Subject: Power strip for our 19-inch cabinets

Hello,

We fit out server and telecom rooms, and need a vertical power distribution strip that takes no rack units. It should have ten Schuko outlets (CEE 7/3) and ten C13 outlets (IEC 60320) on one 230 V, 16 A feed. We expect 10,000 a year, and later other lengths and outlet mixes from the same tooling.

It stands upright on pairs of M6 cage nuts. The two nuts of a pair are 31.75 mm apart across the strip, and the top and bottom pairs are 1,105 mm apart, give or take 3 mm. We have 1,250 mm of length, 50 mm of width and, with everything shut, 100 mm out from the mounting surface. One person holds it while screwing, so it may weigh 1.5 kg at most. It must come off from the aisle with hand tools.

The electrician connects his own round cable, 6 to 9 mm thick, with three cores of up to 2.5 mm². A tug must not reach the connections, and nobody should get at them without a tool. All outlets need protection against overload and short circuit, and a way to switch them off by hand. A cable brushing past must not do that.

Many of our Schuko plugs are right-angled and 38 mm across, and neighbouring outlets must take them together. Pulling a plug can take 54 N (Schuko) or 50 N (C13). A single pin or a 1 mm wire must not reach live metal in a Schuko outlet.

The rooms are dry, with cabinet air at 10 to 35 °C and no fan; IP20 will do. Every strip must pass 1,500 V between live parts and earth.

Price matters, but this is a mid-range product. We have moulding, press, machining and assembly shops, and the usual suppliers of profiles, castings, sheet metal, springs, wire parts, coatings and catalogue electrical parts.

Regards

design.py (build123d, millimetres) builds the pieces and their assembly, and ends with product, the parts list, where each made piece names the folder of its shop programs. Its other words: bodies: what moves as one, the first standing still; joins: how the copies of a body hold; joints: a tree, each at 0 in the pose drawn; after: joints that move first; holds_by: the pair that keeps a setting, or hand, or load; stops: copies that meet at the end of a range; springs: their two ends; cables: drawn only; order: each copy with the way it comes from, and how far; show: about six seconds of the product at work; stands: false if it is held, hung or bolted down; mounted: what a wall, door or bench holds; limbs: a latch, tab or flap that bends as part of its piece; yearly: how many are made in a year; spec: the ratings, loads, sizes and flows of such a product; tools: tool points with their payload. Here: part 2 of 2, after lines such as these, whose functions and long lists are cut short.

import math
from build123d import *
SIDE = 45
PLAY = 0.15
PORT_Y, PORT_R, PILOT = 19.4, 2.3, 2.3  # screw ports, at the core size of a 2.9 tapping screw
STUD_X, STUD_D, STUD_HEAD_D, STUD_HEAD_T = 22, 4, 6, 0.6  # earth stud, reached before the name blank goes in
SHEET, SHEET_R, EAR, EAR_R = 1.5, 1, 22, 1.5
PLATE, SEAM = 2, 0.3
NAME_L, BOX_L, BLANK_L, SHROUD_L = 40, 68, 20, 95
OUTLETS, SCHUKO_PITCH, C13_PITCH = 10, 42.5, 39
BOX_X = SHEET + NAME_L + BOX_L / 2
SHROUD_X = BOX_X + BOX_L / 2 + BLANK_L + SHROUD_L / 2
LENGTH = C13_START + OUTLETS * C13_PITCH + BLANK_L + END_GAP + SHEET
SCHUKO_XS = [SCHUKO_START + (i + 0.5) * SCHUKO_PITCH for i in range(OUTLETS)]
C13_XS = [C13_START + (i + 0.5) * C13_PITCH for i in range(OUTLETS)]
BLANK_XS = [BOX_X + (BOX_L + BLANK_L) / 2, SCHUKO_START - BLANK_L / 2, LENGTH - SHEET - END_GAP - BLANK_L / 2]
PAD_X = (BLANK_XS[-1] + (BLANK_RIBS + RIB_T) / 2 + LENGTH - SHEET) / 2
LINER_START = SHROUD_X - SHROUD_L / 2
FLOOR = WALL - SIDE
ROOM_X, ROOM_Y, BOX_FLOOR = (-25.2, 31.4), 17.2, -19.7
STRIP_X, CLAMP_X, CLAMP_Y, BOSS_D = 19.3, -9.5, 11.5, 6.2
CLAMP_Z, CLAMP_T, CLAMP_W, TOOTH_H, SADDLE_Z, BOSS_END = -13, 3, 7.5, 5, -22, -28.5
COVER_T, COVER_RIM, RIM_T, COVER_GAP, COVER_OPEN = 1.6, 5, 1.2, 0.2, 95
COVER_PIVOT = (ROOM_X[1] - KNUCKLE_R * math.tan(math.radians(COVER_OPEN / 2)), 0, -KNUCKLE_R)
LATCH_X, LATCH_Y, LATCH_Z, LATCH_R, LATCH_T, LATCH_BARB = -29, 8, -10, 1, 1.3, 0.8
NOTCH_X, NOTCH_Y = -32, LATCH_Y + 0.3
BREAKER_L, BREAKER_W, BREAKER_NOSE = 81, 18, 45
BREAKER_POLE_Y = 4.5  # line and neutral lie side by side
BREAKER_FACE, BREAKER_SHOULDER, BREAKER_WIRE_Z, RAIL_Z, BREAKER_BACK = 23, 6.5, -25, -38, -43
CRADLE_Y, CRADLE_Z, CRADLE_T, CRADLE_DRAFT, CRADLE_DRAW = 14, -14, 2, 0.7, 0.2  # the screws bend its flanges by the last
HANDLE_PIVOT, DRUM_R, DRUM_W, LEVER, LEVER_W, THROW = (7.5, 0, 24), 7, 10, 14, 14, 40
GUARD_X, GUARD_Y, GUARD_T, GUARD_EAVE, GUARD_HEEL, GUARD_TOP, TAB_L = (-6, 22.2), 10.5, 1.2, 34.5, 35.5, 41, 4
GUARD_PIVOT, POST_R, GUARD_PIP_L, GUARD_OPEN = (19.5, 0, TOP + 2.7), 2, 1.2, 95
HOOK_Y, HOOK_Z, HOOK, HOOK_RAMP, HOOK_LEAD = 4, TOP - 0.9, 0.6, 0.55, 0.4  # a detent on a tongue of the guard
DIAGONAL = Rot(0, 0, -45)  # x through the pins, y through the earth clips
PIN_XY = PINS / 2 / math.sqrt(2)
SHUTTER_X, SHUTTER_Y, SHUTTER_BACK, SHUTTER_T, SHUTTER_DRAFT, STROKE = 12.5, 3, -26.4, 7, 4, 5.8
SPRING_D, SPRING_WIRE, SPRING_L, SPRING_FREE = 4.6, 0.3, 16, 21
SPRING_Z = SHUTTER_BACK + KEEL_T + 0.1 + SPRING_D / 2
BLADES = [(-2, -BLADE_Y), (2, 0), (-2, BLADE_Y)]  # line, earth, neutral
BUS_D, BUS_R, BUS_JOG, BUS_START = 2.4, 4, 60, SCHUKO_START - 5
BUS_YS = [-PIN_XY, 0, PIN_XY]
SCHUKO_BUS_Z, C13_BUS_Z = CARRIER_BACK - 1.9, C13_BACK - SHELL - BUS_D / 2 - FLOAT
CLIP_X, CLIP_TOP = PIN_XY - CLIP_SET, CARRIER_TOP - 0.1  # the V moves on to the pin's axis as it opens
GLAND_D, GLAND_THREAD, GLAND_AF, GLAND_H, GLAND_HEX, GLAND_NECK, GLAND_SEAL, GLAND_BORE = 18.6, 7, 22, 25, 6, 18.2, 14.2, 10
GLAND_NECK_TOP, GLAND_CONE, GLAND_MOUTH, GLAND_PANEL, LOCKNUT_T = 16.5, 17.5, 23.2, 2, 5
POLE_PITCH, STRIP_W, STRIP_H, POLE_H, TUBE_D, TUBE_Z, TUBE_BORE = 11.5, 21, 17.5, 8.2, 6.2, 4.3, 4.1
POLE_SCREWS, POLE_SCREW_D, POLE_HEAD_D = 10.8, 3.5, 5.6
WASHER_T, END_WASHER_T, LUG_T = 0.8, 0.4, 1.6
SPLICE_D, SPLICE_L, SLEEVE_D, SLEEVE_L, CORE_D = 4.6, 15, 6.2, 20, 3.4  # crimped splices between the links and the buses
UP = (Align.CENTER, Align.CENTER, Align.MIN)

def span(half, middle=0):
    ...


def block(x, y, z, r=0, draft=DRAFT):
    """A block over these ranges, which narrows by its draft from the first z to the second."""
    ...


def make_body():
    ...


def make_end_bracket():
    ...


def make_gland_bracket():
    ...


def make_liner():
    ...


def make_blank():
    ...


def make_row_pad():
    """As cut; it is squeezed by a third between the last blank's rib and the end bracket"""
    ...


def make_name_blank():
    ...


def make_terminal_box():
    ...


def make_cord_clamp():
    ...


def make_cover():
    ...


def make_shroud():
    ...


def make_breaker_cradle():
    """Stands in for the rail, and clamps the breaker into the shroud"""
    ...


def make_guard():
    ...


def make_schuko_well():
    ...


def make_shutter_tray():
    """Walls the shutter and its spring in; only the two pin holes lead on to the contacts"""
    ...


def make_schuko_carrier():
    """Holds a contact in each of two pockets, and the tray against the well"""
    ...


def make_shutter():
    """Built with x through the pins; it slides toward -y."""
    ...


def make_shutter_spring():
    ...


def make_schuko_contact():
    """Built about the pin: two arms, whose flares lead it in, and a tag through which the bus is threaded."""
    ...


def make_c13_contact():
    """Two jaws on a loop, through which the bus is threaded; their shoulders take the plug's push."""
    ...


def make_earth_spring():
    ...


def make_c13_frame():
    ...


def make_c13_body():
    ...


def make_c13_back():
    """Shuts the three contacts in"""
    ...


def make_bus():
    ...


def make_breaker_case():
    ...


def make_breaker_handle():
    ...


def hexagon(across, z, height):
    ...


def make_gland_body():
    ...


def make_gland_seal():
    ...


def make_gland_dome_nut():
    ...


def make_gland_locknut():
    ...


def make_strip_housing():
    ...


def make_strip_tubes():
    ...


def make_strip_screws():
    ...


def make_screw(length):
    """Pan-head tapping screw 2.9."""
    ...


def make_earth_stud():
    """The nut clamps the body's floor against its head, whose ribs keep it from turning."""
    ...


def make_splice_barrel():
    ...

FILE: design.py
def make_splice_sleeve():
    with BuildPart() as sleeve:
        Cylinder(SLEEVE_D / 2, SLEEVE_L)
        Hole(SPLICE_D / 2)
    return sleeve.part


def make_toothed_washer(thread, bore, thickness):
    with BuildPart() as washer:
        Cylinder(thread, thickness, align=UP)
        with PolarLocations(thread, 10):
            Box(0.4 * thread, 0.2 * thread, 2 * thickness, mode=Mode.SUBTRACT)
        Hole(bore / 2)
    return washer.part

def make_earth_lug():
    with BuildPart() as lug:
        Cylinder(4, LUG_T, align=UP)
        add(block((0, 8), span(2.1), (0, LUG_T), draft=0))
        with Locations(Pos(7, 0, 2.1) * Rot(0, 90, 0)):
            Cylinder(2.1, 7, align=UP)
            Cylinder(1.3, 7, align=UP, mode=Mode.SUBTRACT)
        Hole(STUD_D / 2 + PLAY)
    return lug.part


def make_earth_nut():
    with BuildPart() as nut:
        add(hexagon(7, 0, 3.2))
        Hole(STUD_D / 2)
    return nut.part


def at(x, y=0, z=0):
    """The place of a piece in the strip, whose face looks toward -y."""
    return Pos(x, -z, SIDE / 2 + y) * Rot(90, 0, 0)


def point(x, y=0, z=0):
    return [x, -z, SIDE / 2 + y]


def spring_end(x, along):
    return (at(x) * DIAGONAL * Pos(0, along, SPRING_Z)).position


if __name__ == "__main__":
    blank, bus, short_screw, long_screw = make_blank(), make_bus(), make_screw(13), make_screw(16)
    well, tray, carrier, shutter, spring = make_schuko_well(), make_shutter_tray(), make_schuko_carrier(), make_shutter(), make_shutter_spring()
    schuko_contact, earth_spring = make_schuko_contact(), make_earth_spring()
    c13_frame, c13_body, c13_back, c13_contact = make_c13_frame(), make_c13_body(), make_c13_back(), make_c13_contact()
    earth_washer, end_washer = make_toothed_washer(STUD_D, 4.3, WASHER_T), make_toothed_washer(3, 3.2, END_WASHER_T)
    ports = [at(x, y, -SIDE / 2) * Rot(0, turn, 0) for x, turn in ((0, -90), (LENGTH, 90)) for y in span(PORT_Y)]
    gland = at(0, 0, -SIDE / 2) * Rot(0, -90, 0) * Rot(0, 0, 30)
    strip = at(BOX_X + STRIP_X, 0, BOX_FLOOR) * Rot(0, 0, 90)
    splices, barrel, sleeve = [at(BUS_START, y, SCHUKO_BUS_Z) * Rot(0, 90, 0) for y in BUS_YS], make_splice_barrel(), make_splice_sleeve()
    assembly = Compound(children=[
        at(0) * make_body(),  # Body-1
        at(0) * make_gland_bracket(),  # Gland bracket-1
        at(LENGTH) * Rot(0, 0, 180) * make_end_bracket(),  # End bracket-1
        *[port * end_washer for port in ports],  # End washer
        *[port * Pos(0, 0, END_WASHER_T) * short_screw for port in ports],  # End screw
        gland * make_gland_body(),  # Gland body-1
        gland * make_gland_seal(),  # Gland seal-1
        gland * make_gland_dome_nut(),  # Gland dome nut-1
        gland * Pos(0, 0, GLAND_PANEL - SHEET) * make_gland_locknut(),  # Gland locknut-1
        at(LINER_START, 0, FLOOR) * make_liner(),  # Liner-1
        at(STUD_X, 0, -SIDE) * make_earth_stud(),  # Earth stud-1
        *[at(STUD_X, 0, z) * earth_washer for z in (FLOOR, FLOOR + WASHER_T + LUG_T)],  # Toothed washer
        at(STUD_X, 0, FLOOR + WASHER_T) * make_earth_lug(),  # Earth lug-1
        at(STUD_X, 0, FLOOR + 2 * WASHER_T + LUG_T) * make_earth_nut(),  # Earth nut-1
        at(SHEET + NAME_L / 2) * make_name_blank(),  # Name blank-1
        *[at(x) * blank for x in BLANK_XS],  # Blank
        at(PAD_X, 0, -PLATE) * make_row_pad(),  # Row pad-1
        at(BOX_X) * make_terminal_box(),  # Terminal box-1
        at(BOX_X) * make_cover(),  # Cover-1
        strip * make_strip_housing(),  # Terminal strip housing-1
        strip * make_strip_tubes(),  # Terminal strip tubes-1
        strip * make_strip_screws(),  # Terminal strip screws-1
        *[strip * Pos(x, 0, POLE_H) * long_screw for x in span(POLE_PITCH / 2)],  # Fixing screw
        at(BOX_X + CLAMP_X, 0, CLAMP_Z) * make_cord_clamp(),  # Cord clamp-1
        *[at(BOX_X + CLAMP_X, y, CLAMP_Z + CLAMP_T) * long_screw for y in span(CLAMP_Y)],  # Clamp screw
        at(SHROUD_X) * make_shroud(),  # Shroud-1
        at(SHROUD_X) * make_guard(),  # Guard-1
        at(SHROUD_X) * make_breaker_case(),  # Breaker case-1
        at(SHROUD_X) * Pos(HANDLE_PIVOT) * Rot(0, THROW, 0) * make_breaker_handle(),  # Breaker handle-1
        at(SHROUD_X) * make_breaker_cradle(),  # Breaker cradle-1
        *[at(SHROUD_X, y, CRADLE_Z - CRADLE_T) * Rot(180, 0, 0) * short_screw for y in span(CRADLE_Y)],  # Cradle screw
        *[at(x) * well for x in SCHUKO_XS],  # Schuko well
        *[at(x) * tray for x in SCHUKO_XS],  # Shutter tray
        *[at(x) * carrier for x in SCHUKO_XS],  # Schuko carrier
        *[at(x, 0, SHUTTER_BACK) * DIAGONAL * shutter for x in SCHUKO_XS],  # Shutter
        *[at(x, 0, SPRING_Z) * DIAGONAL * Rot(90, 0, 0) * spring for x in SCHUKO_XS],  # Shutter spring
        *[at(x) * Rot(0, 0, turn) * Pos(CLIP_X, -PIN_XY) * schuko_contact for x in SCHUKO_XS for turn in (0, 180)],  # Schuko contact
        *[at(x) * earth_spring for x in SCHUKO_XS],  # Earth spring
        *[at(x) * c13_frame for x in C13_XS],  # C13 frame
        *[at(x) * c13_body for x in C13_XS],  # C13 body
        *[at(x) * c13_back for x in C13_XS],  # C13 back
        *[at(x + dx, y) * c13_contact for x in C13_XS for dx, y in BLADES],  # C13 contact
        *[at(0, y) * bus for y in BUS_YS],  # Bus
        *[place * barrel for place in splices],  # Splice barrel
        *[place * sleeve for place in splices],  # Splice sleeve
    ])


def made(name, material, finish, **more):
    return {name: {"folder": name.lower().replace(" ", "_"), "material": material, "finish": finish, **more}}


def copies(name, first, count):
    return [f"{name}-{first + i}" for i in range(count)]


def put(what, way=None, travel=None):
    return {"put": [what] if isinstance(what, str) else what, **({"from": way, "travel": travel} if way else {})}


def pole_threads(male, top):
    return [{"male": male, "d": POLE_SCREW_D, "pitch": 0.6, "from": [i * POLE_PITCH, y, TUBE_Z + TUBE_BORE / 2], "to": [i * POLE_PITCH, y, top]} for i in (-1, 0, 1) for y in span(POLE_SCREWS / 2)]


def link(colour, *points):
    """An insulated core of 2.5 mm2; each point is x, y, z and the way along x."""
    return {"d": CORE_D, "finish": f"{colour} plastic", "through": [["frame", point(*p[:3]), [p[3], 0, 0]] for p in points]}


LATCH_BEND, HOOK_BEND = 8.5, 7.5

FRONT, BEHIND, NEAR, FAR = [0, -1, 0], [0, 1, 0], [-1, 0, 0], [1, 0, 0]
NUMBERS = range(1, OUTLETS + 1)
BLACK = "#262626 plastic"
GLAND = {"bought": "cable gland PG11, cable 5 to 10 mm, nylon, IP68", "material": "pa6", "finish": BLACK}
STRIP = {"bought": "terminal strip, 3 poles, 6 mm2, 450 V, 41 A"}
BREAKER = {"bought": "miniature circuit breaker, 1P+N, 18 mm wide, C16, 230 V 16 A", "material": "pa6"}
SPLICE = {"bought": "insulated butt splice, crimped, 2.5 to 4-6 mm2, 600 V, sleeve V0"}
POLE_X, POLE_Z = BOX_X + STRIP_X + POLE_SCREWS / 2, BOX_FLOOR + TUBE_Z
BREAKER_IN, BREAKER_OUT = span(BREAKER_L / 2 - 8, SHROUD_X)
LINE_SPLICE, EARTH_SPLICE, NEUTRAL_SPLICE = [[(BUS_START - out, y, SCHUKO_BUS_Z, 1) for out in (SLEEVE_L / 2, SPLICE_L / 2)] for y in BUS_YS]
LIVE = ["Terminal strip tubes-1", "Terminal strip screws-1", "Bus-1", "Bus-3", "Splice barrel-1", "Splice barrel-3", *copies("Schuko contact", 1, 2 * OUTLETS), *[f"C13 contact-{3 * n - i}" for n in NUMBERS for i in (2, 0)]]
BYPASS_Y = 13  # earth runs beside the breaker

product = {
    "name": "Vertical rack power strip, 10 Schuko and 10 C13 outlets, 230 V 16 A",
    "yearly": 10000,
    "pieces": {
        **made("Body", "aluminium 6063-T6", "#303030 anodised aluminium"),
        **made("Gland bracket", "steel DC01", "black paint"),
        **made("End bracket", "steel DC01", "black paint"),
        **made("Liner", "PC V0", "white plastic"),
        **made("Name blank", "PC-ABS V0", BLACK),
        **made("Blank", "PC-ABS V0", BLACK),
        **made("Row pad", "foam", "black foam"),  # firm closed-cell EPDM sponge
        **made("Terminal box", "PC-ABS V0", BLACK),
        **made("Cover", "PC V0", "clear"),
        **made("Cord clamp", "PA6-GF30 V0", "#77787a plastic"),
        **made("Shroud", "PC-ABS V0", BLACK),
        **made("Guard", "PC V0", "clear"),
        **made("Breaker cradle", "PC-ABS V0", BLACK),
        **made("Schuko well", "PC-ABS V0", BLACK),
        **made("Shutter tray", "PC V0", BLACK),
        **made("Schuko carrier", "PC V0", BLACK),
        **made("Shutter", "PA6 V0", "#c8352c plastic"),
        **made("Shutter spring", "stainless steel 304", "stainless steel"),
        **made("Schuko contact", "phosphor bronze", "tin", flexible=True),
        **made("Earth spring", "phosphor bronze", "phosphor bronze", flexible=True),
        **made("C13 frame", "PC-ABS V0", BLACK),
        **made("C13 body", "PC V0", BLACK),
        **made("C13 back", "PC V0", BLACK),
        **made("C13 contact", "phosphor bronze", "tin", flexible=True),
        **made("Bus", "copper", "copper"),
        "Gland body": {**GLAND, "grams": 5.4, "threads": [{"male": True, "d": GLAND_D, "pitch": 1.41, "from": [0, 0, 1], "to": [0, 0, -GLAND_THREAD]}]},
        "Gland seal": {**GLAND, "material": "rubber", "finish": "black rubber", "grams": 1.5},
        "Gland dome nut": {**GLAND, "grams": 3.4},

        "Gland locknut": {**GLAND, "grams": 1.4, "threads": [{"male": False, "d": GLAND_D, "pitch": 1.41, "from": [0, 0, -GLAND_PANEL], "to": [0, 0, -GLAND_PANEL - LOCKNUT_T]}]},
        "Terminal strip housing": {**STRIP, "material": "pa6", "finish": "dark grey plastic", "grams": 6.5},
        "Terminal strip tubes": {**STRIP, "material": "brass", "finish": "brass", "grams": 7.4, "threads": pole_threads(False, TUBE_Z + TUBE_D / 2)},
        "Terminal strip screws": {**STRIP, "material": "zinc steel", "finish": "zinc steel", "grams": 3, "threads": pole_threads(True, STRIP_H - 4)},
        "Breaker case": {**BREAKER, "finish": "white plastic", "grams": 118},
        "Breaker handle": {**BREAKER, "finish": "#2f66b3 plastic", "grams": 2},
        "End screw": {"bought": "TAPPING 2.9x13", "finish": "blackened steel"},
        # These lock the end screws, and earth the brackets on masked seats
        "End washer": {"bought": "toothed lock washer DIN 6797 A, M3", "material": "spring steel", "finish": "blackened steel", "grams": 0.06},
        "Clamp screw": {"bought": "TAPPING 2.9x16"},
        "Cradle screw": {"bought": "TAPPING 2.9x13"},
        "Fixing screw": {"bought": "TAPPING 2.9x16"},
        "Earth stud": {"bought": "self-clinching stud M4 x 10, with a ribbed head and knurled shank", "material": "zinc steel", "finish": "zinc steel", "grams": 1.1,
                       "threads": [{"male": True, "d": STUD_D, "pitch": 0.7, "from": [0, 0, 2], "to": [0, 0, 10]}]},
        "Toothed washer": {"bought": "toothed lock washer DIN 6797 A, M4", "material": "spring steel", "finish": "zinc steel", "grams": 0.2},
        "Earth lug": {"bought": "bare ring terminal 2.5 mm2, M4", "material": "copper, tinned", "finish": "tin", "grams": 1.2},
        "Earth nut": {"bought": "ISO4032 M4"},
        "Splice barrel": {**SPLICE, "material": "copper, tinned", "finish": "tin", "grams": 1.6},
        "Splice sleeve": {**SPLICE, "material": "pvc", "finish": "yellow plastic", "grams": 0.4},
    },
    "bodies": {"frame": ["Body-1"], "cover": ["Cover-1"], "guard": ["Guard-1"], "handle": ["Breaker handle-1"], **{f"shutter {n}": [f"Shutter-{n}"] for n in NUMBERS}},
    "joins": [
        ["Earth stud-1", "Body-1", "press"],
        ["Cover-1", "Terminal box-1", "snap"],  # the pips of both hinges snap into their holes and turn there
        ["Guard-1", "Shroud-1", "snap"],
        ["Liner-1", "Body-1", "glue"],  # self-adhesive, as is the next
        ["Row pad-1", "Blank-3", "glue"],
        *[[f"Splice barrel-{n}", f"Bus-{n}", "crimp"] for n in (1, 2, 3)],
        *[[f"Schuko carrier-{n}", f"Schuko well-{n}", "snap"] for n in NUMBERS],
        *[[f"C13 {piece}-{n}", f"C13 body-{n}", "snap"] for n in NUMBERS for piece in ("frame", "back")],
        *[[f"Schuko contact-{i + 1}", ("Bus-1", "Bus-3")[i % 2], "solder"] for i in range(2 * OUTLETS)],  # resistance-soldered, as are the next
        *[[f"Earth spring-{n}", "Bus-2", "solder"] for n in NUMBERS],
        *[[f"C13 contact-{i + 1}", f"Bus-{i % 3 + 1}", "solder"] for i in range(3 * OUTLETS)],
    ],
    "joints": [
        {"name": "cover", "type": "hinge", "on": "frame", "moves": "cover", "at": point(BOX_X + COVER_PIVOT[0], 0, COVER_PIVOT[2]), "axis": [0, 0, 1], "range": [0, COVER_OPEN],
         "after": {"latch": LATCH_BEND}, "holds_by": ["Cover-1", "Terminal box-1"]},
        {"name": "guard", "type": "hinge", "on": "frame", "moves": "guard", "at": point(SHROUD_X + GUARD_PIVOT[0], 0, GUARD_PIVOT[2]), "axis": [0, 0, 1], "range": [0, GUARD_OPEN],
         "after": {"hook": HOOK_BEND}, "holds_by": ["Guard-1", "Shroud-1"]},
        {"name": "breaker", "type": "hinge", "on": "frame", "moves": "handle", "at": point(SHROUD_X + HANDLE_PIVOT[0], 0, HANDLE_PIVOT[2]), "axis": [0, 0, -1], "range": [0, 2 * THROW],
         "holds_by": ["Breaker handle-1", "Breaker case-1"]},
        *[{"name": f"shutter {n}", "type": "slide", "on": "frame", "moves": f"shutter {n}", "at": spring_end(x, 0), "axis": [-1, 0, -1], "range": [0, STROKE]} for n, x in zip(NUMBERS, SCHUKO_XS)],
    ],
    "limbs": [
        {"name": "latch", "of": "Cover-1", "box": [[NOTCH_X - 1, -LATCH_Y - 1, LATCH_Z], [LATCH_X, LATCH_Y + 1, 1]],
         "at": point(BOX_X + LATCH_X - LATCH_R - LATCH_T / 2, 0, LATCH_Z), "axis": [0, 0, 1], "range": [0, LATCH_BEND]},
        {"name": "hook", "of": "Guard-1", "box": [[GUARD_X[0] - 1, -HOOK_Y - 0.5, BREAKER_FACE], [GUARD_X[0] + GUARD_T + 0.5, HOOK_Y + 0.5, GUARD_EAVE - 1]],
         "at": point(SHROUD_X + GUARD_X[0] + GUARD_T / 2, 0, GUARD_EAVE - 1), "axis": [0, 0, -1], "range": [0, HOOK_BEND]},
    ],
    "stops": [
        {"joint": "cover", "at": 0, "between": ["Cover-1", "Terminal box-1"]},
        {"joint": "cover", "at": COVER_OPEN, "between": ["Cover-1", "Terminal box-1"]},
        {"joint": "guard", "at": 0, "between": ["Guard-1", "Shroud-1"]},
        {"joint": "guard", "at": GUARD_OPEN, "between": ["Guard-1", "Shroud-1"]},
        *[{"joint": "breaker", "at": end, "between": ["Breaker handle-1", "Breaker case-1"]} for end in (0, 2 * THROW)],
        *[{"joint": f"shutter {n}", "at": end, "between": [f"Shutter-{n}", f"Shutter tray-{n}"]} for n in NUMBERS for end in (0, STROKE)],
    ],
    "springs": [{"copy": f"Shutter spring-{n}", "from": ["frame", spring_end(x, -SPRING_L)], "to": [f"shutter {n}", spring_end(x, 0)]} for n, x in zip(NUMBERS, SCHUKO_XS)],
    # Line to and from the breaker, neutral likewise, earth to its bus, earth to the body.
    # The cores end bare: in ferrules at the screws, crimped in the lug and in the splices
    "cables": [
        link("brown", (POLE_X, -POLE_PITCH, POLE_Z, 1), (POLE_X + 12, -POLE_PITCH, POLE_Z, 1), (BREAKER_IN - 8, -BREAKER_POLE_Y, BREAKER_WIRE_Z, 1), (BREAKER_IN, -BREAKER_POLE_Y, BREAKER_WIRE_Z, 1)),
        link("brown", (BREAKER_OUT, -BREAKER_POLE_Y, BREAKER_WIRE_Z, 1), (BREAKER_OUT + 8, -BREAKER_POLE_Y, BREAKER_WIRE_Z, 1), *LINE_SPLICE),
        link("blue", (POLE_X, POLE_PITCH, POLE_Z, 1), (POLE_X + 12, POLE_PITCH, POLE_Z, 1), (BREAKER_IN - 8, BREAKER_POLE_Y, BREAKER_WIRE_Z, 1), (BREAKER_IN, BREAKER_POLE_Y, BREAKER_WIRE_Z, 1)),
        link("blue", (BREAKER_OUT, BREAKER_POLE_Y, BREAKER_WIRE_Z, 1), (BREAKER_OUT + 8, BREAKER_POLE_Y, BREAKER_WIRE_Z, 1), *NEUTRAL_SPLICE),
        link("#9acd32", (POLE_X, 0, POLE_Z, 1), (POLE_X + 10, 0, POLE_Z, 1), (BREAKER_IN - 8, BYPASS_Y, SCHUKO_BUS_Z, 1), (BREAKER_OUT + 6, BYPASS_Y, SCHUKO_BUS_Z, 1), *EARTH_SPLICE),
        link("#9acd32", (POLE_X, 0, POLE_Z, 1), (POLE_X + 10, -1, POLE_Z - 1, 1), (POLE_X + 10, -3, SCHUKO_BUS_Z, -1), (STUD_X + 14, 0, FLOOR + WASHER_T + 2.1, -1)),
    ],
    "order": [
        put("Body-1"),
        put("Earth stud-1", BEHIND, 15),
        put("Liner-1", FRONT, SIDE),
        {"group": "entry", "steps": [put("Gland bracket-1"), put(["Gland body-1", "Gland seal-1", "Gland dome nut-1"], NEAR, 15), put("Gland locknut-1", FAR, 15)]},
        {"group": "terminals", "steps": [
            put("Terminal box-1"), put(["Terminal strip housing-1", "Terminal strip tubes-1", "Terminal strip screws-1"], FRONT, 25), put(copies("Fixing screw", 1, 2), FRONT, 35),
            put("Cord clamp-1", FRONT, 15), put(copies("Clamp screw", 1, 2), FRONT, 25)]},
        {"group": "breaker", "steps": [
            put("Shroud-1"), put(["Breaker case-1", "Breaker handle-1"], BEHIND, 45), put("Breaker cradle-1", BEHIND, 35), put(copies("Cradle screw", 1, 2), BEHIND, 45)]},
        *[{"group": f"schuko {n}", "steps": [
            put(f"Schuko carrier-{n}"), put(copies("Schuko contact", 2 * n - 1, 2), FRONT, 25), put(f"Shutter tray-{n}", FRONT, 10), put(f"Shutter-{n}", FRONT, 10),
            put(f"Shutter spring-{n}", FRONT, 10), put(f"Earth spring-{n}", FRONT, 25), put(f"Schuko well-{n}", FRONT, 30)]} for n in NUMBERS],
        *[{"group": f"c13 {n}", "steps": [
            put(f"C13 body-{n}"), put(f"C13 frame-{n}", BEHIND, 25), put(copies("C13 contact", 3 * n - 2, 3), BEHIND, 20), put(f"C13 back-{n}", BEHIND, 20)]} for n in NUMBERS],
        {"group": "outlets", "steps": [
            put(copies("Bus", 1, 3)),
            *[put(f"@schuko {n}", NEAR, (n + 1) * SCHUKO_PITCH) for n in reversed(NUMBERS)],
            *[put(f"@c13 {n}", FAR, (OUTLETS + 2 - n) * C13_PITCH) for n in NUMBERS],
            *[put([f"Splice barrel-{n}", f"Splice sleeve-{n}"], NEAR, SLEEVE_L) for n in (1, 2, 3)]]},
        # These are wired to each other first, and slide in as one train
        *[put(module, FAR, LENGTH) for module in ("@terminals", "Blank-1", "@breaker", "Blank-2", "@outlets", "Blank-3")],
        put("Row pad-1", FAR, 15),
        *[put(piece, FRONT, 50) for piece in ("Toothed washer-1", "Earth lug-1", "Toothed washer-2", "Earth nut-1")],
        put("Name blank-1", NEAR, NAME_L + 5),
        put("@entry", NEAR, 15),
        put("End bracket-1", FAR, 15),
        *[put(copies(piece, first, 2), end, 20) for piece in ("End washer", "End screw") for first, end in ((1, NEAR), (3, FAR))],
        put("Cover-1", FRONT, 20),
        put("Guard-1", FRONT, 20),
    ],
    "show": [
        {"move": {"latch": LATCH_BEND, "hook": HOOK_BEND}, "seconds": 0.3},
        {"move": {"cover": 90, "guard": 95}, "seconds": 1.2},
        {"move": {"breaker": 2 * THROW}, "seconds": 0.6},
        {"move": {f"shutter {n}": STROKE for n in NUMBERS}, "seconds": 0.9},
        {"move": {f"shutter {n}": 0 for n in NUMBERS}, "seconds": 0.9},
        {"move": {"breaker": 0}, "seconds": 0.6},
        {"move": {"cover": 0, "guard": 0}, "seconds": 1.2},
        {"move": {"latch": 0, "hook": 0}, "seconds": 0.3},
    ],
    "stands": False,
    "mounted": ["Gland bracket-1", "End bracket-1"],
    "spec": {
        "size": [LENGTH + EAR + GLAND_H, None, SIDE], "grams": 1350, "volts": 230, "watts": 3680, "ip": 20,
        "mates": [["C13 body-1", "C13"]],
        "swap": {"pull": FRONT, "grip": "Body-1", "tools": True},
        "amps": {"Bus-1": 16, "Bus-3": 16, "Schuko contact-1": 16, "C13 contact-1": 10},
        "live": dict.fromkeys(LIVE, 230),  # the terminal strip's middle pole is earth
        "loads": [{"on": "Schuko well-5", "newtons": 54, "way": FRONT}, {"on": "C13 body-1", "newtons": 50, "way": FRONT}],  # pulling a plug
    },
}
